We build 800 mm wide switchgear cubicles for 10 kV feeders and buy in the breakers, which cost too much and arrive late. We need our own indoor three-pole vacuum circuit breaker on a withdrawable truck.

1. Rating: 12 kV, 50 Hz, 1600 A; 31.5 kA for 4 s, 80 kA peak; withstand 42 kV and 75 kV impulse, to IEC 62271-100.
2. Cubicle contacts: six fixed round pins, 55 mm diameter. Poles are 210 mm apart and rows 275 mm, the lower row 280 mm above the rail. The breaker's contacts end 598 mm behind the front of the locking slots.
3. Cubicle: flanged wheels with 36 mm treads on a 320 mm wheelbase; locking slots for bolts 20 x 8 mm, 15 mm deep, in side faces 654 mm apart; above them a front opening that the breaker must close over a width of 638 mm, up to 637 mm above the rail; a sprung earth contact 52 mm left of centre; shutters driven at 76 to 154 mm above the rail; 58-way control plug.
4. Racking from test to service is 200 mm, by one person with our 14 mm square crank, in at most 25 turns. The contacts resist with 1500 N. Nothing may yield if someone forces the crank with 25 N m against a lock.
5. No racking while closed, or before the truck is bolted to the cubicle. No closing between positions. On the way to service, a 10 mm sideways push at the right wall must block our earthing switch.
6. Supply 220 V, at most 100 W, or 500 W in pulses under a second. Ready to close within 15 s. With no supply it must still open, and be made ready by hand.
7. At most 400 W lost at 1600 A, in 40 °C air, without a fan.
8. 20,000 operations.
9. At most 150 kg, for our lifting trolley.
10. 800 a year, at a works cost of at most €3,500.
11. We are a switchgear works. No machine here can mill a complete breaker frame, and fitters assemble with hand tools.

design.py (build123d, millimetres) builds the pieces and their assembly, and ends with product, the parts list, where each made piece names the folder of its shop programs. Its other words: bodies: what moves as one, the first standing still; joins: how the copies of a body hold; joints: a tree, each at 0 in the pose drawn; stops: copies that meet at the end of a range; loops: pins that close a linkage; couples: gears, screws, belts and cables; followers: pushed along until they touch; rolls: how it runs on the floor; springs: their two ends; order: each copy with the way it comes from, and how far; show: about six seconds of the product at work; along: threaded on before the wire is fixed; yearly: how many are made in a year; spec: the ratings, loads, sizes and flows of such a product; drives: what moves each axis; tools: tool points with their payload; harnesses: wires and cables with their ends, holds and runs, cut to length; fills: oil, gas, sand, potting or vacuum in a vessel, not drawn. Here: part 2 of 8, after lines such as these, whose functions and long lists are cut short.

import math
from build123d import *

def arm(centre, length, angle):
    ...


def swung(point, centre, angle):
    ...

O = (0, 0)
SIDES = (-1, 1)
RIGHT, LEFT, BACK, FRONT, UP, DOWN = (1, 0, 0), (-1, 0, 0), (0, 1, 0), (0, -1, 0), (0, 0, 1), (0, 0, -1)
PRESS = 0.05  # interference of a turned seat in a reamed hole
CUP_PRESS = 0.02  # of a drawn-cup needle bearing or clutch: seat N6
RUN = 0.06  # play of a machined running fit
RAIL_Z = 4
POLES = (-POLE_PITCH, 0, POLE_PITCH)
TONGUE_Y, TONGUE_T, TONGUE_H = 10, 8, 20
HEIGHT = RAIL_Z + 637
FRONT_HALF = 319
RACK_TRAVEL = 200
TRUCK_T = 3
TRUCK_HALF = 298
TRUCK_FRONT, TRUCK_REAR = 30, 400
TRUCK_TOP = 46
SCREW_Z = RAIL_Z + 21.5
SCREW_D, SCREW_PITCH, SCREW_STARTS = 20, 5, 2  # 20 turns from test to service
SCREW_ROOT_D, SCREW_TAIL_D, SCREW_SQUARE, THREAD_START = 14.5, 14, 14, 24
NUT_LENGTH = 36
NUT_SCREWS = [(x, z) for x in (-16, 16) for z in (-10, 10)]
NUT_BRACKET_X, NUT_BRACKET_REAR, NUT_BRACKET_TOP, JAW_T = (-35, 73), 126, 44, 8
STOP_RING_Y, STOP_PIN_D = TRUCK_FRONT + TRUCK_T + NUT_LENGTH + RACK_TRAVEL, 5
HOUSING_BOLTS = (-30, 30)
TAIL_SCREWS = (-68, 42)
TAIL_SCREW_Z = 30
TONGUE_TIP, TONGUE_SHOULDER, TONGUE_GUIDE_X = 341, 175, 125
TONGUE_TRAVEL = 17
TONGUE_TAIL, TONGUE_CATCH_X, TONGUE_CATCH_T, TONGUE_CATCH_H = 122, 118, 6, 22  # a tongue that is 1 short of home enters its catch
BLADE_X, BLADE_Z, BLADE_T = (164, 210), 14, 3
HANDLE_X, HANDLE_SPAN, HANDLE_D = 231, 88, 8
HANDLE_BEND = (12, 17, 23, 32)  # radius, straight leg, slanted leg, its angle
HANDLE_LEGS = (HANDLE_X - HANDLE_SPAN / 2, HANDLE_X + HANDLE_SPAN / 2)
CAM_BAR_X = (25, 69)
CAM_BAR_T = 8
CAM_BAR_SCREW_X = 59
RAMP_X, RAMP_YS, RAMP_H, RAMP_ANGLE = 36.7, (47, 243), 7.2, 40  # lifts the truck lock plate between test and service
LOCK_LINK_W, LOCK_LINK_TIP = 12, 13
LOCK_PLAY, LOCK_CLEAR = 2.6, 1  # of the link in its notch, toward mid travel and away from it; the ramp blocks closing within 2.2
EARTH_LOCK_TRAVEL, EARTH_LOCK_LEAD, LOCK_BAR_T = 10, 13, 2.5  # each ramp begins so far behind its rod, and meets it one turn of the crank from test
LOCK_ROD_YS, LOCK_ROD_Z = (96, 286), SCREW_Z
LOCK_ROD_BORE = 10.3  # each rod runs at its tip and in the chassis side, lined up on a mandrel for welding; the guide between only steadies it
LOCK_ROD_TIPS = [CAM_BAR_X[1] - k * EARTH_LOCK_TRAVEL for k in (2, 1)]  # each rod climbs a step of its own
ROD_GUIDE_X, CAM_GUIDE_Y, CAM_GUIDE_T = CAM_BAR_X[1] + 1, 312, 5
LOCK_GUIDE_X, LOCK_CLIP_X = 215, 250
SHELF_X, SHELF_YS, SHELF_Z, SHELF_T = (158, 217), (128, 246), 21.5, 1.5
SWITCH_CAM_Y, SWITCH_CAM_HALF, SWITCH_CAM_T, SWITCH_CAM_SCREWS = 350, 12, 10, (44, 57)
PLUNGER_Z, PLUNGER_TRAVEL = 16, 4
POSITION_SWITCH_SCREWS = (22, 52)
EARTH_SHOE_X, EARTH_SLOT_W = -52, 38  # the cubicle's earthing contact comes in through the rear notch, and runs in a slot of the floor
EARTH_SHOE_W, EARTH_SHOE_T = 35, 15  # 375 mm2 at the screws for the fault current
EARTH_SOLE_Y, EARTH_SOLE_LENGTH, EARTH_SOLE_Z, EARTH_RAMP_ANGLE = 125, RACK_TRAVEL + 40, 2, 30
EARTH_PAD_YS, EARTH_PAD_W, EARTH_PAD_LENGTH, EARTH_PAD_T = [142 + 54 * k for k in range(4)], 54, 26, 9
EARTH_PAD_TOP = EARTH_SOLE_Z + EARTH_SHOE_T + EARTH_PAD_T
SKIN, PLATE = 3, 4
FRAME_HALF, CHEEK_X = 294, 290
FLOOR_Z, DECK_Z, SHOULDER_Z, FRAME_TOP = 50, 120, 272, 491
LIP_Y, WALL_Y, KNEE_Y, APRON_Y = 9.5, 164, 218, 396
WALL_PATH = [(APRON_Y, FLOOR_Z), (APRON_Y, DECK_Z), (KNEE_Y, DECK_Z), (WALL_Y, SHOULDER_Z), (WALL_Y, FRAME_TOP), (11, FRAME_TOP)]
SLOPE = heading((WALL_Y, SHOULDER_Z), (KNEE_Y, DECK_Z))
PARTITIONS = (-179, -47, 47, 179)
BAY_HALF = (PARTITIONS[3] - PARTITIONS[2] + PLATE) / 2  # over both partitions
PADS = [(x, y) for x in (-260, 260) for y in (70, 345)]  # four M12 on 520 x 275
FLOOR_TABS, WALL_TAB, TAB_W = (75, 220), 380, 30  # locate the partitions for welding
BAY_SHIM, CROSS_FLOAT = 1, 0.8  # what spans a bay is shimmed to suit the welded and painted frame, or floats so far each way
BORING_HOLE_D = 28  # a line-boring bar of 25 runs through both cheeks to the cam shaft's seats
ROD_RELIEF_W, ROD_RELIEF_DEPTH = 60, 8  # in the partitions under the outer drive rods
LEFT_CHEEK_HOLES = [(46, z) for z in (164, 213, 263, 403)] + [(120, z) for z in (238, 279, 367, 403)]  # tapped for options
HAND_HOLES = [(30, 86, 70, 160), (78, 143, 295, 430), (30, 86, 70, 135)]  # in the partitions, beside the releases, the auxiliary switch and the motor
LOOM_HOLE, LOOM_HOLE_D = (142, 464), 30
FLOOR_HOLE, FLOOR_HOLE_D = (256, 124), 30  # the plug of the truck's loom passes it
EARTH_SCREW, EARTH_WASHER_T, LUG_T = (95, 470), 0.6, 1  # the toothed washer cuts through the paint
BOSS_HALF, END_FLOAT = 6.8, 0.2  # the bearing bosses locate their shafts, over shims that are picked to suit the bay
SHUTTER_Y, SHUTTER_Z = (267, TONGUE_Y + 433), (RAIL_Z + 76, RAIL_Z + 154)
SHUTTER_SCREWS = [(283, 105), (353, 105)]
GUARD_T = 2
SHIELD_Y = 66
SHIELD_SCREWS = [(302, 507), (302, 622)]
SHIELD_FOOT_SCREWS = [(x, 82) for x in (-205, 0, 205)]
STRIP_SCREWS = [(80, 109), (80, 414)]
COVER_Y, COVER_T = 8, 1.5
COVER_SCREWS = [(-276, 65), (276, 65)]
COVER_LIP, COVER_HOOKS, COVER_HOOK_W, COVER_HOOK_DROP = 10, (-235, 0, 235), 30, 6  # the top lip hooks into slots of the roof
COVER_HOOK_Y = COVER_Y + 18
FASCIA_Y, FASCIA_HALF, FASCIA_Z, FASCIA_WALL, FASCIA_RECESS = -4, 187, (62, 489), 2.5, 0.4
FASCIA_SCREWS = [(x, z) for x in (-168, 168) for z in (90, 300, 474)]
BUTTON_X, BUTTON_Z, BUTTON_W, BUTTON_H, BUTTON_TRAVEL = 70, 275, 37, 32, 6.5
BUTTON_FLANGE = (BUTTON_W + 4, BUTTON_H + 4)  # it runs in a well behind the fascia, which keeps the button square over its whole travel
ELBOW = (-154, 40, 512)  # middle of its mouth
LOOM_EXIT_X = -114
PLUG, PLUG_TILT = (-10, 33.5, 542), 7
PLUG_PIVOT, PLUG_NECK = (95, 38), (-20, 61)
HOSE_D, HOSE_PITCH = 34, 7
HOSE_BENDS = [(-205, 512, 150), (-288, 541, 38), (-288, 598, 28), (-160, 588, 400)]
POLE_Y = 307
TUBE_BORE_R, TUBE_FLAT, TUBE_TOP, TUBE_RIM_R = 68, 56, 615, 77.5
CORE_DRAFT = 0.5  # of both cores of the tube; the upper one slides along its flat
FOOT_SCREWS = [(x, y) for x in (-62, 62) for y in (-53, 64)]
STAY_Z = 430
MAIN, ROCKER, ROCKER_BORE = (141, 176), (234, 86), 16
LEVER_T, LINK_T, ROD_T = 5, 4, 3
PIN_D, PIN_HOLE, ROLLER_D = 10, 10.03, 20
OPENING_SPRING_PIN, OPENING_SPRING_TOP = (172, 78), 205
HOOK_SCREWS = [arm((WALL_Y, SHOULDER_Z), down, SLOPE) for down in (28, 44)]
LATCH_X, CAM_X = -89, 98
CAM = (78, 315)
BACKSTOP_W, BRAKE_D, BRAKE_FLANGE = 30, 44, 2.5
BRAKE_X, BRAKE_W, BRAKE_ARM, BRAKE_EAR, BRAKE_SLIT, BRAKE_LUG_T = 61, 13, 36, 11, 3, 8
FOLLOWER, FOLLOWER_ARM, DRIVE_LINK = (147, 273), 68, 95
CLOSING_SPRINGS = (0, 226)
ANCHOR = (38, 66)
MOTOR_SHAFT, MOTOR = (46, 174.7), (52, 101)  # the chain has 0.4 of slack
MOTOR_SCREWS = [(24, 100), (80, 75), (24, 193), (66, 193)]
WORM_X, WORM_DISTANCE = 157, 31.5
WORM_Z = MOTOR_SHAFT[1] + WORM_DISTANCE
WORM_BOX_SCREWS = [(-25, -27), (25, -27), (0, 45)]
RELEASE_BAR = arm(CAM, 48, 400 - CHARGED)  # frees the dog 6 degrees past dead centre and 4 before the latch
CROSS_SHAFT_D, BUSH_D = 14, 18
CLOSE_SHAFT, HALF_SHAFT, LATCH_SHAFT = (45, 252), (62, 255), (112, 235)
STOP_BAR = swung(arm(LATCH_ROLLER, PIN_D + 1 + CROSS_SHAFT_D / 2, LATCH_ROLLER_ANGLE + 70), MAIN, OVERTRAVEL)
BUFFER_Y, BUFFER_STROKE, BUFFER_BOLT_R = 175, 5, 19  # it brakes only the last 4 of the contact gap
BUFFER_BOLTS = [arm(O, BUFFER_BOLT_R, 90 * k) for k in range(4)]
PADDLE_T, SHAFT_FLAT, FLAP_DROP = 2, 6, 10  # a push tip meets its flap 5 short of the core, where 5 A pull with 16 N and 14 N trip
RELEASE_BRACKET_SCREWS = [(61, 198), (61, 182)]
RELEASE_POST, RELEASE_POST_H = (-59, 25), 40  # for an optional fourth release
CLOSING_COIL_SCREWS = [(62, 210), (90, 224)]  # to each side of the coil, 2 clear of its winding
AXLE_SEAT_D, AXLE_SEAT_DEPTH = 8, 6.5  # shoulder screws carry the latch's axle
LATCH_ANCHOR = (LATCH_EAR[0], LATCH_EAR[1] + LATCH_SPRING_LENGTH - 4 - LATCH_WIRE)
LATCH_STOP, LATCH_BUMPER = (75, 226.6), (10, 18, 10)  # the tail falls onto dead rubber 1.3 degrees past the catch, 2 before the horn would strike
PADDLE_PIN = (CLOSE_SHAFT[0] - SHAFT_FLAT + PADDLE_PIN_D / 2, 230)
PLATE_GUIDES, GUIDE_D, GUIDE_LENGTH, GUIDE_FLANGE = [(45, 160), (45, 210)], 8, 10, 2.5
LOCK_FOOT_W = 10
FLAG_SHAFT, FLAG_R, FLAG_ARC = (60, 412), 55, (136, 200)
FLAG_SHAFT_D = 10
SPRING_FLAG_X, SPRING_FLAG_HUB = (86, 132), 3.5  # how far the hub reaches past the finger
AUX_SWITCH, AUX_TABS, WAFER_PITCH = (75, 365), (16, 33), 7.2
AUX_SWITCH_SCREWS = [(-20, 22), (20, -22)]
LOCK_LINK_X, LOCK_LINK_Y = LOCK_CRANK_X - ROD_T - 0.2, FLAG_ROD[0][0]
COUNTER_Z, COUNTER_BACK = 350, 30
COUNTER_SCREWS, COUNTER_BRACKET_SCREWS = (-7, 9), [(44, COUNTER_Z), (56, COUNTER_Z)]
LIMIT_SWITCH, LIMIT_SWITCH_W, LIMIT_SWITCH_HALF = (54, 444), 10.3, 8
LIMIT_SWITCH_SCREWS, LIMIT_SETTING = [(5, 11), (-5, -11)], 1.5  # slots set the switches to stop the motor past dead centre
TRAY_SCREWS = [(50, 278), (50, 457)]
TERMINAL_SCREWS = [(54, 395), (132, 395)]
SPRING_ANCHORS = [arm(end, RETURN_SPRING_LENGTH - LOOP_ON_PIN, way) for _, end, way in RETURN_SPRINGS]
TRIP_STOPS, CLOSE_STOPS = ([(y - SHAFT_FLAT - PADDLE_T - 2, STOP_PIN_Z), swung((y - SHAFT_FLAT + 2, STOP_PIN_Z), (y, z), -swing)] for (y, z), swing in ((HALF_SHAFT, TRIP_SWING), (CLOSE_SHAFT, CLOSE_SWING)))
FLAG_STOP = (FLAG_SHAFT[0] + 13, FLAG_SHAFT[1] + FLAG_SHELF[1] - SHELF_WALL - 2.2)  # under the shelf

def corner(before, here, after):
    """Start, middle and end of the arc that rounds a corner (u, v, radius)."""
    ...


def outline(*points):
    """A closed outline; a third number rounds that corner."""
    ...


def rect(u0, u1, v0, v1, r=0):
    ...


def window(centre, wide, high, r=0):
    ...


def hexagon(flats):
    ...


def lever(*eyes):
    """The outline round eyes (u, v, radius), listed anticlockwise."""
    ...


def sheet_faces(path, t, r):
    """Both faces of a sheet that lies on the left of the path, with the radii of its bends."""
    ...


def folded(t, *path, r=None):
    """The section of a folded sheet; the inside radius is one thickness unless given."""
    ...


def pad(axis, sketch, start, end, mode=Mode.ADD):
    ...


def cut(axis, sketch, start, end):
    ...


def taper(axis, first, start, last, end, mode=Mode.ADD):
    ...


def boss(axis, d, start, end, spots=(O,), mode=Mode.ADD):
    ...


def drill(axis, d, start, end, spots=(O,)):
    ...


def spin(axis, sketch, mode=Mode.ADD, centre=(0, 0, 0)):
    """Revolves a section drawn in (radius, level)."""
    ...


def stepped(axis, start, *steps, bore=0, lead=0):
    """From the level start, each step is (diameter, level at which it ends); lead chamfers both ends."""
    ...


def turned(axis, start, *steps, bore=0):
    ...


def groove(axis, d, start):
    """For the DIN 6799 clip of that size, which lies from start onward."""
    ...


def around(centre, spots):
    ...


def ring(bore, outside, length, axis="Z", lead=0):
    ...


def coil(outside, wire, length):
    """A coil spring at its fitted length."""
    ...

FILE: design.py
def make_tongue():
    half, tang, tail = TONGUE_H / 2, TONGUE_T / 2, TONGUE_TAIL
    with BuildPart() as tongue:
        pad("Y", outline((tail, -tang), (TONGUE_SHOULDER, -tang), (TONGUE_SHOULDER, -half), (TONGUE_TIP, -half, 4), (TONGUE_TIP, half, 4), (TONGUE_SHOULDER, half), (TONGUE_SHOULDER, tang), (tail, tang)), 0, TONGUE_T)
        drill("Y", 5.5, 0, TONGUE_T, [(x, 0) for x in HANDLE_LEGS])
    return tongue.part


def make_tongue_catch():
    """Reaches from the chassis into the beam. The tail of a tongue that is drawn in enters its eye: no racking until both tongues are out"""
    half, nose, wall, floor = TONGUE_CATCH_H / 2, TRUCK_T + 1, TRUCK_FRONT + TRUCK_T, RAIL_Z + TRUCK_T - SCREW_Z
    with BuildPart() as catch:
        pad("X", outline((nose, -half, 3), (wall, -half), (wall, floor + 4), (wall + 4, floor), (88, floor), (88, floor + 6), (wall + 10, half), (nose, half, 3)), -TONGUE_CATCH_T / 2, TONGUE_CATCH_T / 2)
        cut("X", window((TONGUE_Y + TONGUE_T / 2, 0), TONGUE_T + 1.2, TONGUE_T + 2), -TONGUE_CATCH_T, TONGUE_CATCH_T)
    return catch.part


def make_right_lock_blade():
    """Moves with its tongue, and runs in a slot of the chassis's front wall. Only at test does its neck lie in that slot and let the handle slide"""
    (inner, outer), face, top = BLADE_X, TONGUE_Y + TONGUE_T, SCREW_Z + TONGUE_H / 2
    neck, shoulder, tip = inner + TONGUE_TRAVEL + 0.5, TRUCK_FRONT + TRUCK_T + 1.5, TRUCK_FRONT + RACK_TRAVEL + 14
    with BuildPart() as blade:
        pad("X", folded(BLADE_T, (face, top), (face, BLADE_Z), (shoulder, BLADE_Z)), neck, outer)
        pad("Z", outline((outer, shoulder), (outer, tip, 6), (inner, tip, 6), (inner, shoulder + 4), (inner + 2, shoulder)), BLADE_Z, BLADE_Z + BLADE_T)
        pad("Y", rect(HANDLE_LEGS[0] - 8, HANDLE_LEGS[1] + 8, BLADE_Z + 2 * BLADE_T, top, 2), face, face + BLADE_T)
        drill("Y", 5.5, face, face + BLADE_T, [(x, SCREW_Z) for x in HANDLE_LEGS])
    return blade.part


def make_left_lock_blade():
    return mirrored(make_right_lock_blade())


def make_tongue_spring():  # free length 70
    return coil(15, 1.2, TONGUE_SHOULDER - TONGUE_GUIDE_X - TRUCK_T / 2)


def make_handle():
    radius, stand, rise, tilt = HANDLE_BEND
    half, grip = HANDLE_SPAN / 2, arm((-stand, 0), rise, 180 - tilt)
    with BuildPart() as handle:
        with BuildLine():
            FilletPolyline((-half, 0, 0), (-half, -stand, 0), (-half, *grip), (half, *grip), (half, -stand, 0), (half, 0, 0), radius=radius)
        with BuildSketch(Plane.XZ):
            with Locations((-half, 0)):
                Circle(HANDLE_D / 2)
        sweep()
        drill("Y", 5, -12, 0, [(-half, 0), (half, 0)])
    return handle.part


def make_screw_housing():
    with BuildPart() as housing:
        pad("Y", outline((-40, -8, 3), (-26, -17, 3), (26, -17, 3), (40, -8, 3), (40, 8, 3), (26, 17, 3), (-26, 17, 3), (-40, 8, 3)), -6, 0)
        chamfer(housing.faces().sort_by(Axis.Y)[-1].edges(), 2)
        spin("Y", outline((0, -6), (16.8, -6), (16, -6, 0.8), (16, -25.5, 0.6), (18, -25.5), (18, -31, 1.5), (0, -31)))
        spin("Y", outline((0, 0), (14.5, 0), (14.5, -10.2, 0.5), (SCREW_D / 2, -10.2), (SCREW_D / 2, -16), (12.5, -16, 1), (12.5, -31), (0, -31)), Mode.SUBTRACT)
        drill("Y", 9, -6, 0, [(x, 0) for x in HOUSING_BOLTS])
    return housing.part


def trapezoid_thread(crest, root, play, start, end):
    """ISO 2904, Tr 20 x 10 (P5) LH, along y over a whole number of pitches."""
    lead, radii = SCREW_PITCH * SCREW_STARTS, [root + (crest - root) * k / 4 for k in range(5)]

    def flank(r):
        return 360 / lead * (SCREW_PITCH / 4 + play - (r - SCREW_D / 2 + SCREW_PITCH / 4) * math.tan(math.radians(15)))

    with BuildSketch(Plane.XZ) as section:
        with BuildLine():
            for middle in (0, 180):
                CenterArc(O, crest, middle - flank(crest), 2 * flank(crest))
                CenterArc(O, root, middle + flank(root), 180 - 2 * flank(root))
                for s in SIDES:
                    Spline(*(arm(O, r, middle + s * flank(r)) for r in radii))
        make_face()
    half_turn = Solid.extrude_linear_with_rotation(section.sketch.face(), (0, 0, 0), (0, SCREW_PITCH, 0), -180)
    turns = [Pos(0, y, 0) * half_turn for y in range(start, end, SCREW_PITCH)]
    return turns[0].fuse(*turns[1:], glue=True)


def lead_screw_ends():
    with BuildPart() as ends:
        stepped("Y", -33, (18, -18), (SCREW_D - RUN, -11.1), (28, -5.1), (SCREW_D, 4), (SCREW_TAIL_D, THREAD_START))
        for k in range(4):  # square of 14 for the racking crank
            cut("Y", Rot(0, 0, 45 + 90 * k) * rect(SCREW_SQUARE / 2, 12, -10, 10), -33, -19)
        stepped("Y", STOP_RING_Y, (SCREW_TAIL_D, TRUCK_REAR + 28))
        chamfer(ends.edges().sort_by(Axis.Y)[-1], 2)
        spin("Y", outline((0, -33), (2, -33), (0, -29.5)), Mode.SUBTRACT)
        drill("X", STOP_PIN_D, -SCREW_D, SCREW_D, [(STOP_RING_Y + 6, 0)])
    return ends.part


def make_lead_screw():
    with BuildPart() as screw:
        add(lead_screw_ends())
        add(trapezoid_thread(SCREW_D / 2, SCREW_ROOT_D / 2, -0.1, THREAD_START, STOP_RING_Y))
    return screw.part


def make_thrust_washer():
    return ring(SCREW_D + 0.2, 27.5, 2)


def make_lead_nut():
    with BuildPart() as block:
        pad("Y", window(O, 45, 30), 0, NUT_LENGTH)
        add(trapezoid_thread(SCREW_D / 2 + 0.25, SCREW_ROOT_D / 2 + 0.25, 0, -4, NUT_LENGTH + SCREW_PITCH), mode=Mode.SUBTRACT)
        drill("Y", 5, 0, 12, NUT_SCREWS)
    return block.part


def make_nut_bracket():
    """Boxes in the nut, the lock jaws and the tip of the push rod, so that either lock holds a forced crank"""
    (left, right), top, floor, front = NUT_BRACKET_X, NUT_BRACKET_TOP, RAIL_Z + TRUCK_T, TRUCK_FRONT + TRUCK_T
    with BuildPart() as bracket:
        pad("Y", folded(TRUCK_T, (right, floor), (right, top), (left, top), (left, floor)), front, NUT_BRACKET_REAR)
        cut("X", outline((front, floor), (front + 4, floor), (front, floor + 4)), left, right)
        cut("X", rect(EARTH_SOLE_Y - 5, NUT_BRACKET_REAR, floor, EARTH_SOLE_Z + EARTH_SHOE_T + 2), left, left + TRUCK_T)  # clears the earth shoe and its slot
        for opening in (window((0, 75), 47, NUT_LENGTH + 2, 1), window((RAMP_X, PLATE_GUIDES[0][0]), ROD_T + 3, LOCK_FOOT_W + 3), lock_link_slot()):
            cut("Z", opening, top - TRUCK_T, top)
        drill("X", LOCK_ROD_BORE, right - TRUCK_T, right, [(LOCK_ROD_YS[0], LOCK_ROD_Z)])
    return bracket.part


def lock_link_slot():
    return window((LOCK_LINK_X + ROD_T / 2, LOCK_LINK_Y), ROD_T + 1.2, LOCK_LINK_W + 2)


def make_lock_jaw():
    """A pair guides the lock link, and holds it above and below the cam bar"""
    reach, mouth = RAMP_X - PLATE / 2 - 0.5, CAM_BAR_T / 2 + 0.4
    with BuildPart() as jaw:
        pad("Y", rect(14, reach, RAIL_Z + TRUCK_T - SCREW_Z, NUT_BRACKET_TOP - TRUCK_T - SCREW_Z), -JAW_T / 2, JAW_T / 2)
        cut("Y", rect(CAM_BAR_X[0] - 0.4, reach + 2, -mouth, mouth, 0.5), -JAW_T, JAW_T)
    return jaw.part


def make_stop_ring():
    with BuildPart() as collar:
        turned("Y", 0, (24, 12), bore=SCREW_TAIL_D + 0.1)
        drill("X", STOP_PIN_D, -13, 13, [(6, 0)])
    return collar.part


def make_tail_plate():
    with BuildPart() as plate:
        pad("Y", rect(-78, 52, 12, 40, 3), -PLATE, 0)
        drill("Y", SCREW_TAIL_D + 0.4, -PLATE, 0, [(0, SCREW_Z)])
        drill("Y", 6, -PLATE, 0, [(TAIL_SCREWS[0], TAIL_SCREW_Z)])
        drill("Y", 6.6, -PLATE, 0, [(TAIL_SCREWS[1], TAIL_SCREW_Z)])
        cut("Y", window((EARTH_SHOE_X, 14), 28, 10), -PLATE, 0)
    return plate.part


def make_cam_bar():
    """Stays with the beam. The two steps in its edge work the earthing lock, its end carries the switch cam, and the lock link enters its notches at test and service"""
    (left, right), tail, run = CAM_BAR_X, SWITCH_CAM_Y + SWITCH_CAM_HALF, EARTH_LOCK_TRAVEL / math.tan(math.radians(RAMP_ANGLE))
    steps = [point for x, y in zip(LOCK_ROD_TIPS, LOCK_ROD_YS) for point in ((x, y + EARTH_LOCK_LEAD, 3), (x + EARTH_LOCK_TRAVEL, y + EARTH_LOCK_LEAD + run, 3))]
    neck, floor = LOCK_ROD_YS[0] - 8, LOCK_LINK_X + ROD_T + 1
    with BuildPart() as bar:
        pad("Z", outline((left + 16, TRUCK_T), (right, TRUCK_T), (right, neck), (LOCK_ROD_TIPS[0], neck, 3), *steps, (right, tail, 5), (left, tail, 5), (left, 46), (left + 16, 40)), -CAM_BAR_T / 2, CAM_BAR_T / 2)
        for start, end in ((-LOCK_CLEAR, LOCK_PLAY), (RACK_TRAVEL - LOCK_PLAY, RACK_TRAVEL + LOCK_CLEAR)):
            front, rear = LOCK_LINK_Y + start - LOCK_LINK_W / 2, LOCK_LINK_Y + end + LOCK_LINK_W / 2
            cut("Z", outline((left, front - 3), (left + 1.5, front), (floor, front, 1), (floor, rear, 1), (left + 1.5, rear), (left, rear + 3)), -CAM_BAR_T, CAM_BAR_T)
        drill("Y", 5, TRUCK_T, TRUCK_T + 13, [(CAM_BAR_SCREW_X, 0)])
        drill("Z", 4.5, -CAM_BAR_T, CAM_BAR_T, [(x, SWITCH_CAM_Y) for x in SWITCH_CAM_SCREWS])
    return bar.part


def make_cam_bar_guide():
    """Backs the cam bar against the rear rod, and bridges the way of the switch cam"""
    back, mouth, floor, top = CAM_BAR_X[0] - 0.6, CAM_BAR_T / 2 + 1, RAIL_Z + TRUCK_T - SCREW_Z, NUT_BRACKET_TOP - SCREW_Z
    with BuildPart() as plate:
        pad("Y", outline((-24, floor), (back + 9, floor), (back + 9, -mouth), (back, -mouth, 0.5), (back, mouth + 5, 2), (ROD_GUIDE_X, mouth + 5), (ROD_GUIDE_X, top), (-24, top, 12)), 0, CAM_GUIDE_T)
        drill("Y", SCREW_TAIL_D + 6, 0, CAM_GUIDE_T)
    return plate.part


def make_push_rod_guide():
    """Holds the tip of the rear rod against the drag of its ramp"""
    floor, top = RAIL_Z + TRUCK_T - LOCK_ROD_Z, NUT_BRACKET_TOP - LOCK_ROD_Z
    with BuildPart() as plate:
        pad("X", outline((-70, floor), (48, floor), (48, top, 5), (-12, top, 5), (-70, floor + 6)), 0, CAM_GUIDE_T)
        drill("X", LOCK_ROD_BORE, 0, CAM_GUIDE_T)
    return plate.part


def make_switch_cam():
    """Hangs under the cam bar, where nothing else meets the plungers of the position switches"""
    crest, half, heel = CAM_BAR_X[1], SWITCH_CAM_HALF, SWITCH_CAM_SCREWS[0] - 8
    with BuildPart() as cam:
        pad("Z", outline((heel, -half, 2), (crest - 6, -half, 2), (crest, -1.5, 3), (crest, 1.5, 3), (crest - 6, half, 2), (heel, half, 2)), -SWITCH_CAM_T, 0)
        drill("Z", 4, -SWITCH_CAM_T, 0, [(x, 0) for x in SWITCH_CAM_SCREWS])
    return cam.part


def make_lock_ramp():
    (front, rear), run = RAMP_YS, RAMP_H / math.tan(math.radians(RAMP_ANGLE))
    with BuildPart() as ramp:
        pad("X", outline((front, 0), (rear, 0), (rear - run, RAMP_H, 5), (front + run, RAMP_H, 5)), -PLATE / 2, PLATE / 2)
    return ramp.part


def make_earth_lock_bar():
    with BuildPart() as channel:
        pad("Y", folded(LOCK_BAR_T, (15, 42), (0, 42), (0, 12), (15, 12)), 80, 310)
        drill("X", 6.6, 0, LOCK_BAR_T, [(y, LOCK_ROD_Z) for y in LOCK_ROD_YS])
    return channel.part


def lock_rod(tip):
    with BuildPart() as rod:
        spin("X", outline((0, tip - TRUCK_HALF), (5, tip - TRUCK_HALF, 4), (5, 0), (0, 0)))
        groove("X", 8, LOCK_CLIP_X - TRUCK_HALF)
        drill("X", 6, -12, 0)
    return rod.part


def make_lock_push_rod():
    return lock_rod(LOCK_ROD_TIPS[0])


def make_lock_guide_rod():
    """Stands in line with the cubicle's catch, and takes its blocking force straight to the cam bar"""
    return lock_rod(LOCK_ROD_TIPS[1])


def make_lock_guide():
    with BuildPart() as angle:
        pad("Y", folded(TRUCK_T, (0, 28), (0, 0), (22, 0)), -14, 14)
        drill("X", LOCK_ROD_BORE + 0.5, 0, TRUCK_T, [(0, LOCK_ROD_Z - RAIL_Z - TRUCK_T)])
    return angle.part


def make_loom_shelf():
    """Carries the truck's loom over the right lock blade"""
    (edge, web), floor = SHELF_X, RAIL_Z + TRUCK_T
    with BuildPart() as shelf:
        pad("Y", folded(SHELF_T, (edge, SHELF_Z - SHELF_T), (web, SHELF_Z - SHELF_T), (web, floor), (web + 18, floor)), *SHELF_YS)
    return shelf.part


def make_lock_spring():  # free length 60
    return coil(14, 1.2, TRUCK_HALF - TRUCK_T - LOCK_CLIP_X - 1)


def make_earth_shoe():
    """Its ramp presses the cubicle's earthing contact down by as much as 12, and its sole stays on a contact 40 long from test to service"""
    heel, ramp = EARTH_SOLE_Y + EARTH_SOLE_LENGTH, EARTH_SHOE_T / math.tan(math.radians(EARTH_RAMP_ANGLE))
    with BuildPart() as shoe:
        pad("X", outline((EARTH_SOLE_Y, 0), (heel, 0), (heel + ramp, EARTH_SHOE_T), (EARTH_SOLE_Y, EARTH_SHOE_T)), -EARTH_SHOE_W / 2, EARTH_SHOE_W / 2)
        drill("Z", 10, 0, EARTH_SHOE_T, [(0, y) for y in EARTH_PAD_YS])
    return shoe.part


def make_earth_pad():
    """Bridges the slot in the chassis floor; the shoe hangs under it"""
    foot = RAIL_Z + TRUCK_T - EARTH_PAD_TOP
    with BuildPart() as block:
        pad("Z", window(O, EARTH_PAD_W, EARTH_PAD_LENGTH), foot, 0)
        cut("Z", window(O, EARTH_SLOT_W, EARTH_PAD_LENGTH), foot, -EARTH_PAD_T)
        drill("Z", 11, -EARTH_PAD_T, 0)
    return block.part


def position_switch():
    with BuildPart() as case:
        pad("Z", rect(0, 60, -22, 22, 3), 0, 27)
        drill("X", 8.2, 0, 16, [(0, PLUNGER_Z - RAIL_Z - TRUCK_T)])
        drill("Z", 4.5, 0, 27, [(x, 0) for x in POSITION_SWITCH_SCREWS])
    return case.part


def position_plunger():
    with BuildPart() as plunger:
        spin("X", outline((0, 0), (4, 0, 3.5), (4, 23), (0, 23)))
    return plunger.part


# Frame


def make_frame_floor():
    levels = FLOOR_Z, FLOOR_Z + SKIN
    with BuildPart() as floor:
        pad("X", folded(SKIN, (LIP_Y, 71), (LIP_Y, FLOOR_Z), (APRON_Y - SKIN, FLOOR_Z)), -FRAME_HALF, FRAME_HALF)
        for x in CLOSING_SPRINGS:
            cut("Z", rect(x - 15, x + 15, 0, LIP_Y + 7), FLOOR_Z, 71)
        drill("Y", 8, LIP_Y, LIP_Y + SKIN, COVER_SCREWS)
        drill("Z", 20.2, *levels, PADS)
        drill("Z", 5.5, *levels, around((LATCH_X, BUFFER_Y), BUFFER_BOLTS))
        drill("Z", 4, *levels, [RELEASE_POST])
        drill("Z", FLOOR_HOLE_D, *levels, [FLOOR_HOLE])
        cut("Z", lock_link_slot(), *levels)
        for spot in ((x, y) for x in PARTITIONS for y in FLOOR_TABS):
            cut("Z", window(spot, PLATE + 0.2, TAB_W + 0.4), *levels)
        cut("Z", window((RAMP_X, PLATE_GUIDES[0][0]), ROD_T + 0.6, LOCK_FOOT_W + 0.4), *levels)
        drill("Z", 20, *levels, [spot for x in POLES for spot in around((x, POLE_Y), FOOT_SCREWS)])  # for the key
        for x in POLES:  # hand holes under the drive rods and the opening springs
            cut("Z", window((x, POLE_Y + 5), 50, 100, 10), *levels)
            drill("Z", 26, *levels, [(x, OPENING_SPRING_PIN[0])])
        for opening in ((60, 165, 110, 275), (-165, -120, 110, 200), (-165, -60, 215, 275), (60, 165, 32, 95)):  # under the shafts and the motor
            cut("Z", rect(*opening, 10), *levels)
    return floor.part


def make_frame_wall():
    """Roof, back wall, deck and apron in one folded sheet."""
    with BuildPart() as wall:
        pad("X", folded(SKIN, *WALL_PATH), -FRAME_HALF, FRAME_HALF)
        drill("Z", 120, DECK_Z - SKIN, DECK_Z, [(x, POLE_Y) for x in POLES])
        drill("Z", 11, DECK_Z - SKIN, DECK_Z, [spot for x in POLES for spot in around((x, POLE_Y), FOOT_SCREWS)])
        drill("Y", 11, WALL_Y - SKIN, WALL_Y, [(x, STAY_Z) for x in POLES])
        for x in PARTITIONS:
            cut("Y", window((x, WALL_TAB), PLATE + 0.2, TAB_W + 1), WALL_Y - SKIN, WALL_Y)
        drill("Z", 8, FRAME_TOP - SKIN, FRAME_TOP, SHIELD_FOOT_SCREWS)
        drill("Z", 32.4, FRAME_TOP - SKIN, FRAME_TOP, [(LOOM_EXIT_X, ELBOW[1])])  # gland hole M32
        for x in COVER_HOOKS:
            cut("Z", window((x, COVER_HOOK_Y - 1.2), COVER_HOOK_W + 2, 4.4, 0.5), FRAME_TOP - SKIN, FRAME_TOP)
        for x in POLES:
            cut("Y", window((x, 88), 120, 23), APRON_Y - SKIN, APRON_Y)
        with Locations(*(Location((x, *spot), (SLOPE, 0, 0)) for x in POLES for spot in HOOK_SCREWS)):
            Hole(3.3, 2 * SKIN)
    return wall.part


def frame_profile():
    """The outline that cheeks and partitions share."""
    inside, floor, front = sheet_faces(WALL_PATH, SKIN, SKIN)[1], FLOOR_Z + SKIN, LIP_Y + SKIN
    return outline((front, floor + 4), (front + 4, floor), (APRON_Y - SKIN, floor), *inside[1:-1], (front, FRAME_TOP - SKIN))


def frame_plate(*holes, windows=()):
    with BuildPart() as plate:
        pad("X", frame_profile(), -PLATE / 2, PLATE / 2)
        for d, spots in holes:
            drill("X", d, -PLATE, PLATE, spots)
        for opening in windows:
            cut("X", opening, -PLATE, PLATE)
    return plate.part


def cheek(*holes):
    lifting_hole = (134, 456)
    return frame_plate((34, [lifting_hole]), (48, [MAIN]), (18, [ROCKER]), (6, STRIP_SCREWS), (9, SHUTTER_SCREWS), *holes)


def make_left_cheek():
    return cheek((4, TRAY_SCREWS), (BORING_HOLE_D, [CAM]), (15, [HALF_SHAFT]), (4, LEFT_CHEEK_HOLES))


def make_right_cheek():
    return cheek((4.5, TERMINAL_SCREWS), (BORING_HOLE_D, [CAM]), (18, [FOLLOWER, CLOSE_SHAFT]), (11, [FLAG_SHAFT]), (4, [(136, 297), (146, 297), (189, 132)]))


def partition(*holes, hand_holes=(), under_pole=False):
    windows = [outline((102, 66, 10), (206, 66, 10), (206, 100, 10), (192, 136, 10), (102, 136, 10)), *(rect(*opening, 10) for opening in ((262, 378, 64, 106 - ROD_RELIEF_DEPTH * under_pole), *hand_holes))]
    if under_pole:
        windows.append(window((POLE_Y, DECK_Z - SKIN), ROD_RELIEF_W, 2 * ROD_RELIEF_DEPTH, 6))
    with BuildPart() as plate:
        add(frame_plate((50.2, [MAIN]), (ROCKER_BORE, [ROCKER]), (LOOM_HOLE_D, [LOOM_HOLE]), *holes, windows=windows))
        for tab in (*(window((y, FLOOR_Z + SKIN), TAB_W, 2 * SKIN) for y in FLOOR_TABS), window((WALL_Y - SKIN, WALL_TAB), 2 * SKIN, TAB_W)):
            pad("X", tab, -PLATE / 2, PLATE / 2)
    return plate.part


def make_partition_a():
    return partition((BUSH_D, [HALF_SHAFT]), (6.6, [STOP_BAR]), (AXLE_SEAT_D, [LATCH_SHAFT]), (14, [AUX_SWITCH]), (4.5, around(AUX_SWITCH, AUX_SWITCH_SCREWS)), (4, RELEASE_BRACKET_SCREWS), (BORING_HOLE_D, [CAM]), hand_holes=HAND_HOLES[:1], under_pole=True)


def make_partition_b():
    return partition((BUSH_D, [HALF_SHAFT]), (6.6, [STOP_BAR, LATCH_ANCHOR]), (AXLE_SEAT_D, [LATCH_SHAFT]), (8.4, [LATCH_STOP]), (FLAG_SHAFT_D + 0.2, [FLAG_SHAFT]), (4, RELEASE_BRACKET_SCREWS + COUNTER_BRACKET_SCREWS), (4, [SPRING_ANCHORS[0], *TRIP_STOPS]), (BORING_HOLE_D, [CAM]), hand_holes=HAND_HOLES[:2])


def make_partition_c():
    pins = [SPRING_ANCHORS[1], *SPRING_ANCHORS[3:], *CLOSE_STOPS]
    with BuildPart() as plate:
        add(partition((52.2, [CAM]), (BUSH_D, [CLOSE_SHAFT, FOLLOWER]), (FLAG_SHAFT_D + 0.2, [FLAG_SHAFT]), (6.6, MOTOR_SCREWS), (4.5, CLOSING_COIL_SCREWS), (4, pins + PLATE_GUIDES)))
        cut("X", window((PADDLE_PIN[0] - 3.5, PADDLE_PIN[1] + 1), 14, 10, 2), -PLATE, PLATE)
    return plate.part


def make_partition_d():
    shafts = (44.2, [CAM]), (BUSH_D, [CLOSE_SHAFT, FOLLOWER]), (FLAG_SHAFT_D + 0.2, [FLAG_SHAFT])
    with BuildPart() as plate:
        add(partition(*shafts, (6.6, around(MOTOR_SHAFT, WORM_BOX_SCREWS)), (4.5, [RELEASE_BAR]), (4, [SPRING_ANCHORS[2], FLAG_STOP]), (5, [EARTH_SCREW]), hand_holes=HAND_HOLES[2:], under_pole=True))
        for y, z in around(LIMIT_SWITCH, LIMIT_SWITCH_SCREWS):
            cut("X", lever((y - LIMIT_SETTING, z, 1.7), (y + LIMIT_SETTING, z, 1.7)), -PLATE, PLATE)
    return plate.part


def bearing_boss(bore, seat, face=BAY_SHIM - BOSS_HALF):
    with BuildPart() as housing:
        turned("Z", face, (seat, PLATE / 2), (seat + 5, BOSS_HALF), bore=bore)
    return housing.part


def make_main_bearing_boss():
    return bearing_boss(42 - CUP_PRESS, 50)


def make_cam_bearing_boss():
    return bearing_boss(37 - CUP_PRESS, 44)


def make_backstop_boss():
    return bearing_boss(BRAKE_D, 52, BRAKE_FLANGE + END_FLOAT - BOSS_HALF)


def make_brake_lug():
    with BuildPart() as lug:
        pad("Z", outline((PARTITIONS[2] + PLATE / 2 - BRAKE_X, -8.5), (8, -8.5, 4), (8, 10, 4), (PARTITIONS[2] + PLATE / 2 - BRAKE_X, 10)), -BRAKE_LUG_T, 0)
        drill("Z", 8, -BRAKE_LUG_T, 0)
    return lug.part


def make_frame_pad():
    """Its face and thread are kept bare of paint, so that the four bolts earth the frame to the truck."""
    with BuildPart() as foot:
        stepped("Z", TRUCK_TOP - FLOOR_Z, (30, 0), (20, 10), bore=12)
    return foot.part


def make_rocker_lug():
    with BuildPart() as lug:
        pad("X", rect(-14, 16, FLOOR_Z + SKIN - ROCKER[1], DECK_Z - SKIN - ROCKER[1]), -PLATE / 2, PLATE / 2)
        drill("X", ROCKER_BORE, -PLATE, PLATE)
    return lug.part


def make_buffer_rib():
    """A pair under the floor carries the buffer's blow to both partitions"""
    with BuildPart() as rib:
        pad("Y", outline((-BAY_HALF, 0), (-BAY_HALF, -18, 6), (BAY_HALF, -18, 6), (BAY_HALF, 0)), -PLATE / 2, PLATE / 2)
    return rib.part


def make_anchor_lug():
    foot = FLOOR_Z + SKIN - ANCHOR[1]
    with BuildPart() as lug:
        pad("X", outline((-17, foot), (17, foot), (7, 9, 8), (-7, 9, 8)), -LEVER_T / 2, LEVER_T / 2)
        drill("X", PIN_D + 0.2, -LEVER_T, LEVER_T)
    return lug.part


def make_shaft_bush():
    with BuildPart() as bush:
        turned("Z", -PLATE, (BUSH_D + PRESS, 0), (22, 2), bore=CROSS_SHAFT_D + 0.1)
    return bush.part

def blanking_plug():
    with BuildPart() as plug:
        spin("Z", outline((0, 1.5), (27, 1.5, 1), (27, 0), (23.9, 0), (23.9, -PLATE - 0.1), (24.5, -PLATE - 0.1), (21, -19), (20.2, -19), (22.6, -PLATE), (22.6, 0), (0, 0)))
    return plug.part


def make_right_shutter_bracket():
    (front, rear), (low, high), t, reach = SHUTTER_Y, SHUTTER_Z, SKIN, 28
    with BuildPart() as channel:
        pad("Y", folded(t, (reach, high), (0, high), (0, low), (reach, low)), front, rear - 12)
        pad("X", folded(t, (rear - 12, high - t), (rear, high - t), (rear, high + 4)), 8, reach)
        pad("X", folded(t, (rear, low - 4), (rear, low + t), (rear - 12, low + t)), 8, reach)
        pad("Y", outline((8, high + 4), (reach, high + 4), (reach, high + 13, 7), (8, high + 13, 7)), rear - t, rear)
        pad("Y", outline((8, low - 4), (8, low - 13, 7), (reach, low - 13, 7), (reach, low - 4)), rear - t, rear)
        drill("X", 9, 0, t, SHUTTER_SCREWS + around((0, 33), SHUTTER_SCREWS))
    return channel.part


def mirrored(piece):
    with BuildPart() as other_hand:
        add(piece)
        mirror(about=Plane.YZ, mode=Mode.REPLACE)
    return other_hand.part


def make_left_shutter_bracket():
    return mirrored(make_right_shutter_bracket())


def make_shutter_spacer():
    with BuildPart() as spacer:
        pad("X", rect(SHUTTER_Y[0] + 3, 370, 86, 116, 3), -PLATE / 2, PLATE / 2)
        drill("X", 9, -PLATE, PLATE, SHUTTER_SCREWS)
    return spacer.part


# Shield, strips and cover


def make_right_strip():
    t, face = GUARD_T, SHIELD_Y - GUARD_T
    with BuildPart() as strip:
        pad("Y", outline((CHEEK_X + 2 * t, 58), (301, 58), (310, 70), (310, 84), (FRONT_HALF - 2 * t, 84), (FRONT_HALF - 2 * t, HEIGHT - 3), (291, HEIGHT - 3), (285, HEIGHT - 9), (285, FRAME_TOP + 1), (FRAME_HALF + 1, FRAME_TOP + 1), (FRAME_HALF + 1, 482), (CHEEK_X + 2 * t, 482)), face, SHIELD_Y)
        pad("Z", folded(t, (FRONT_HALF, 22), (FRONT_HALF, SHIELD_Y), (310, SHIELD_Y)), 84, HEIGHT - 8)
        pad("Z", folded(t, (CHEEK_X, 92), (CHEEK_X, face), (300, face)), 58, 482)
        cut("X", outline((70, 482), (92, 462), (92, 482)), CHEEK_X, CHEEK_X + t)
        drill("X", 6.6, CHEEK_X, CHEEK_X + t, STRIP_SCREWS)
        drill("Y", 6.6, face, SHIELD_Y, SHIELD_SCREWS)
    return strip.part


def make_left_strip():
    return mirrored(make_right_strip())


def make_shield():
    t, half = GUARD_T, FRONT_HALF - 3
    with BuildPart() as shield:
        pad("X", folded(t, (SHIELD_Y + 32, HEIGHT), (SHIELD_Y, HEIGHT), (SHIELD_Y, FRAME_TOP), (SHIELD_Y + 26, FRAME_TOP)), -half, half)
        for s in SIDES:
            cut("Y", rect(s * 272, s * half, FRAME_TOP, FRAME_TOP + 2 * t), SHIELD_Y, SHIELD_Y + 26)
        drill("Y", 6.6, SHIELD_Y, SHIELD_Y + t, [(s * x, z) for s in SIDES for x, z in SHIELD_SCREWS])
        drill("Z", 6.6, FRAME_TOP, FRAME_TOP + t, SHIELD_FOOT_SCREWS)
    return shield.part


def make_plug_lock_bracket():
    """Its tab works the cubicle's catch that keeps the control plug in while the breaker is in service."""
    t, back, web, nose = GUARD_T, SHIELD_Y - GUARD_T, 265, SHIELD_Y - 89
    with BuildPart() as bracket:
        pad("Z", folded(t, (312, back), (web, back), (web, back - 10)), FRAME_TOP + 3, HEIGHT - 6)
        pad("X", outline((back - 10, 516), (back - 10, HEIGHT - 6), (nose + 6, HEIGHT - 6), (nose + 6, 528), (nose + 18, 516)), web, web + t)
        pad("Y", folded(t, (297, HEIGHT), (web, HEIGHT), (web, HEIGHT - 6)), nose + 6, back - 10)
        pad("X", folded(t, (nose, HEIGHT + 3), (nose, HEIGHT - t), (nose + 6, HEIGHT - t)), 271, 297)
        pad("Y", outline((271, HEIGHT + 3), (297, HEIGHT + 3), (294, HEIGHT + 11, 4), (274, HEIGHT + 11, 4)), nose, nose + t)
        drill("Y", 6.6, back - t, back, SHIELD_SCREWS)
    return bracket.part


def make_front_cover():
    t, half, lip, levels = COVER_T, FRAME_HALF, COVER_Y + COVER_LIP, (COVER_Y, COVER_Y + COVER_T)
    with BuildPart() as cover:
        pad("X", folded(t, (lip, FRAME_TOP + t), (COVER_Y, FRAME_TOP + t), (COVER_Y, FLOOR_Z + 2)), -half, half)
        for x in COVER_HOOKS:
            pad("X", folded(t, (COVER_HOOK_Y, FRAME_TOP - COVER_HOOK_DROP), (COVER_HOOK_Y, FRAME_TOP + t), (lip - t, FRAME_TOP + t)), x - COVER_HOOK_W / 2, x + COVER_HOOK_W / 2)
        for s in SIDES:
            cut("Y", rect(s * (half - 2 * t), s * half, 77, 469), *levels)
        pad("Z", folded(t, (-half, COVER_Y + 12), (-half, COVER_Y), (half, COVER_Y), (half, COVER_Y + 12)), 79, 467)
        for opening in ((-150, 140, 310, 455), (-150, 130, 85, 245)):  # behind the fascia
            cut("Y", rect(*opening, 6), *levels)
        drill("Y", 8.2, *levels, [(s * BUTTON_X, BUTTON_Z) for s in SIDES])
        drill("Y", 30, *levels, [(WORM_X, WORM_Z)])
        drill("Y", 3.8, *levels, FASCIA_SCREWS)
        drill("Y", 7, *levels, COVER_SCREWS)
    return cover.part


def button_well(s, room):
    return window((s * BUTTON_X, BUTTON_Z), *(size + 2 * room for size in BUTTON_FLANGE), 2 + room)


def make_fascia():
    (low, high), half, wall, deep = FASCIA_Z, FASCIA_HALF, FASCIA_WALL, COVER_Y - FASCIA_Y
    with BuildPart() as fascia:
        taper("Y", rect(1 - half, half - 1, low + 1, high - 1, 4), 0, rect(-half, half, low, high, 5), deep)
        fillet(fascia.faces().sort_by(Axis.Y)[0].edges(), wall + 1)
        taper("Y", rect(1 + wall - half, half - wall - 1, low + wall + 1, high - wall - 1, 1.5), wall, rect(wall - half, half - wall, low + wall, high - wall, 2.5), deep, Mode.SUBTRACT)
        fillet(fascia.faces().filter_by(Axis.Y).sort_by(Axis.Y)[1].edges(), 0.8)
        for x, z in FASCIA_SCREWS:
            spin("Y", outline((1.2, wall - 1), (4, wall - 1), (4, wall), (2.9, wall, 0.6), (2.7, deep), (1.2, deep)), centre=(x, 0, z))
        cut("Y", rect(-180, 180, 447, 483, 1), 0, FASCIA_RECESS)
        for x, wide in ((-BUTTON_X, 41), (0, 55), (BUTTON_X, 41)):
            cut("Y", rect(x - wide / 2, x + wide / 2, low + 6, 447), 0, FASCIA_RECESS)
        for s in SIDES:
            taper("Y", button_well(s, 1.7), wall, button_well(s, 1.6), deep)
            taper("Y", button_well(s, 0.25), wall, button_well(s, 0.35), deep, Mode.SUBTRACT)
            cut("Y", window((s * BUTTON_X, BUTTON_Z), BUTTON_W + 0.6, BUTTON_H + 0.6, 1), 0, wall)
        for x in (0, sum(SPRING_FLAG_X) / 2):
            cut("Y", window((x, FLAG_SHAFT[1] - 3), 33, 22, 1), 0, wall)
        cut("Y", window((0, COUNTER_Z + 2), 20, 9, 0.5), 0, wall)
        spin("Y", outline((14, wall), (14.2, wall - 1), (17.5, wall - 1), (17.5, wall), (15.6, wall, 0.7), (14, deep - 1), (12.5, deep - 1)), centre=(WORM_X, 0, WORM_Z))
        spin("Y", outline((0, 0), (14.5, 0), (14, wall), (0, wall)), Mode.SUBTRACT, (WORM_X, 0, WORM_Z))
    return fascia.part


def label_plate(wide):
    with BuildPart() as plate:
        pad("Y", window(O, wide, 110, 2), -0.5, 0)
    return plate.part


def make_rating_plate():
    return label_plate(88)


def make_warning_plate():
    return label_plate(44)


def rib_cross(across, thick):
    quarter = [(across / 2, -thick / 2, 0), (across / 2, thick / 2, 0), (thick / 2, thick / 2, 0.6)]
    return outline(*((*swung(point[:2], O, 90 * k), point[2]) for k in range(4) for point in quarter))


def button(shaft):
    """The stem reaches the paddle on that shaft; the skirt stops on the cover."""
    tip, skirt = shaft[0] - SHAFT_FLAT - PADDLE_T - FASCIA_Y, COVER_Y - FASCIA_Y - BUTTON_TRAVEL
    with BuildPart() as knob:
        pad("Y", window(O, BUTTON_W, BUTTON_H, 1), -1, FASCIA_WALL)
        pad("Y", window(O, *BUTTON_FLANGE, 2), FASCIA_WALL, skirt)
        taper("Y", window(O, BUTTON_W - 4.4, BUTTON_H - 4.4, 1), 1.5, window(O, BUTTON_W - 4, BUTTON_H - 4, 1), skirt, Mode.SUBTRACT)
        fillet([edge for face in knob.faces().filter_by(Axis.Y).sort_by(Axis.Y)[:2] for edge in face.edges()], 0.7)
        with BuildPart():  # the stem is a cross of two ribs
            taper("Y", rib_cross(9, 1.8), 1.5, rib_cross(9, 0.8), tip)
            spin("Y", outline((0, 1.5), (4, 1.5), (3.4, tip, 3), (0, tip)), Mode.INTERSECT)
    return knob.part


def make_open_button():
    return button(HALF_SHAFT)


def make_close_button():
    return button(CLOSE_SHAFT)


def make_button_spring():  # free length 16
    return coil(9.4, 0.5, COVER_Y - FASCIA_Y - 1.5)


# Control plug

PLUG_PLACE = Pos(PLUG) * Rot(0, PLUG_TILT, 0)
PLUG_MOUTH = (PLUG_PLACE * Pos(PLUG_NECK[0] + 13, 0, PLUG_NECK[1])).position
HOSE_PATH = [(ELBOW[0] + 13, ELBOW[2]), *HOSE_BENDS, (*arm((PLUG_MOUTH.X, PLUG_MOUTH.Z), -38, -PLUG_TILT), 120), (PLUG_MOUTH.X, PLUG_MOUTH.Z)]
HOSE_ARCS = [corner(*HOSE_PATH[k:k + 3]) for k in range(len(HOSE_PATH) - 2)]


def hose_seat():
    """A mouth with a barb that catches behind the first rib of the hose"""
    r = HOSE_D / 2
    return outline((0, 0), (r, 0), (r, 5.8), (r - 0.6, 7.5), (r, 7.5), (r, 13), (0, 13))


def hose_elbow():
    down, roof = LOOM_EXIT_X - ELBOW[0], FRAME_TOP - ELBOW[2]
    with BuildPart() as elbow:
        pad("Y", outline((0, roof), (61, roof), (61, 21, 16), (0, 21)), -21, 21)
        fillet([e for e in elbow.edges() if abs(e.center().Y) > 20 and e.center().X > 1 and e.center().Z > roof + 1], 6)
        pad("Z", rect(19, 62.5, -21.7, 21.7, 6), roof, roof + 2)
        boss("Z", 32, roof - 11, roof, [(down, 0)])  # gland M32 x 1.5
        spin("X", hose_seat(), Mode.SUBTRACT)
        drill("X", 25, 0, down + 6)
        drill("Z", 26, roof - 11, 13, [(down, 0)])
        cut("Y", rect(3, 15, -14, 8), -21, -19.5)
        pad("Y", rect(5, 13, -12, 0), -21, -19.5)
        pad("Y", rect(5, 13, 2, 6), -21, -19.5)
    return elbow.part


def elbow_nut():
    with BuildPart() as gland_nut:
        pad("Z", hexagon(40), 0, 6)
        drill("Z", 32, 0, 6)
    return gland_nut.part


def hose():
    with BuildLine() as way:
        last = Vector(HOSE_PATH[0])
        for bend in HOSE_ARCS:
            Line(last, bend[0])
            last = ThreePointArc(*bend) @ 1
        Line(last, HOSE_PATH[-1])
    path = way.wire()
    ribs = round(path.length / HOSE_PITCH)

    def hoop(along, d):
        p, t = path.position_at(along), path.tangent_at(along)
        y = ELBOW[1] + (PLUG_MOUTH.Y - ELBOW[1]) * min(max((along - 0.1) / 0.8, 0), 1)
        return Wire.make_circle(d / 2, Plane((p.X, y, p.Y), x_dir=BACK, z_dir=(t.X, 0, t.Y)))

    with BuildPart() as conduit:
        add(Solid.make_loft([hoop((k + step) / ribs, d) for k in range(ribs) for step, d in ((0, HOSE_D - 5), (0.3, HOSE_D), (0.7, HOSE_D))] + [hoop(1, HOSE_D - 5)], ruled=True))
        add(Solid.make_loft([hoop(k / ribs, HOSE_D - 7.5) for k in range(ribs + 1)], ruled=True), mode=Mode.SUBTRACT)
    return conduit.part


def plug_hood():
    neck, axis = PLUG_NECK
    with BuildPart() as hood:
        pad("Y", outline((0, 0), (190, 0), (190, 73), (0, 83)), -27.5, 27.5)
        fillet([e for e in hood.edges() if e.center().Z > 1], 4)
        pad("Z", rect(-0.5, 190.5, -28, 28, 4), 0, 27)
        seam = [(0, 73), (42, 71), (46, 68), (190, 60)]  # of its lid
        for s in SIDES:
            cut("Y", outline(*seam, *((x, z + 0.7) for x, z in seam[::-1])), s * 27, s * 28)
        pad("X", window((0, axis), 46, 45, 8), neck, 6)
        cut("Z", rect(2.5, 187.5, -25, 25, 2), 0, 22)
        cut("Y", window((PLUG_PIVOT[0], 0), 10, 32, 4.5), -28, 28)  # for the socket's locking pins
        drill("X", 22, -1, 3, [(0, -2)])
        spin("X", hose_seat(), Mode.SUBTRACT, (neck, 0, axis))
        cut("Y", window((neck + 9, axis + 2), 12, 20), -23, -21.5)
        pad("Y", window((neck + 9, axis + 2), 8, 15), -23, -21.5)
        boss("Y", 13, -32, 32, [PLUG_PIVOT])
        drill("Y", 5, -32, -30, [PLUG_PIVOT])
        pad("Z", rect(12, 178, -19, 19, 2), 18, 22)  # the insert and its 58 pins
        boss("Z", 2.5, 6, 18, [(PLUG_PIVOT[0] + 10.5 * (k - (count - 1) / 2), y) for y, count in ((-13.5, 15), (-4.5, 14), (4.5, 14), (13.5, 15)) for k in range(count)])
    return hood.part


def plug_lever():
    side = outline((47, 36), (46, 62, 14), (85, 64, 3), (88, 36, 10), (37, -5, 26), (30, -55, 30), (-28, -55, 24), (-32, -27, 1), (-15, -36, 12), (6, -36, 6), (6, -22, 6), (-35, -23, 19), (-35, 8, 15))
    with BuildPart() as bail:
        for s in SIDES:
            pad("Y", side, s * 28.3, s * 31.3)
        pad("Y", outline((47.5, 39), (46.5, 61.5, 14), (84.5, 63.5, 3), (86.5, 43)), -28.3, 28.3)
        drill("Y", 13.3, -32, 32)
    return bail.part


# Poles. Heights are the product's; the arms point to +y.


def core_taper(length):
    return length * math.tan(math.radians(CORE_DRAFT))


def upper_bore(low, high):
    """Widens toward the top, and has a flat that the brackets bear on"""
    foot, head = (core_taper(TUBE_TOP - z) for z in (low, high))
    with BuildPart() as room:
        spin("Z", outline((0, low), (TUBE_BORE_R - foot, low), (TUBE_BORE_R - head, high), (0, high)))
        cut("Z", rect(-TUBE_BORE_R, TUBE_BORE_R, TUBE_FLAT, TUBE_RIM_R), low, high)
        taper("Z", rect(foot - 42, 42 - foot, 0, TUBE_FLAT, 3), low, rect(head - 42, 42 - head, 0, TUBE_FLAT, 3), high)
    return room.part
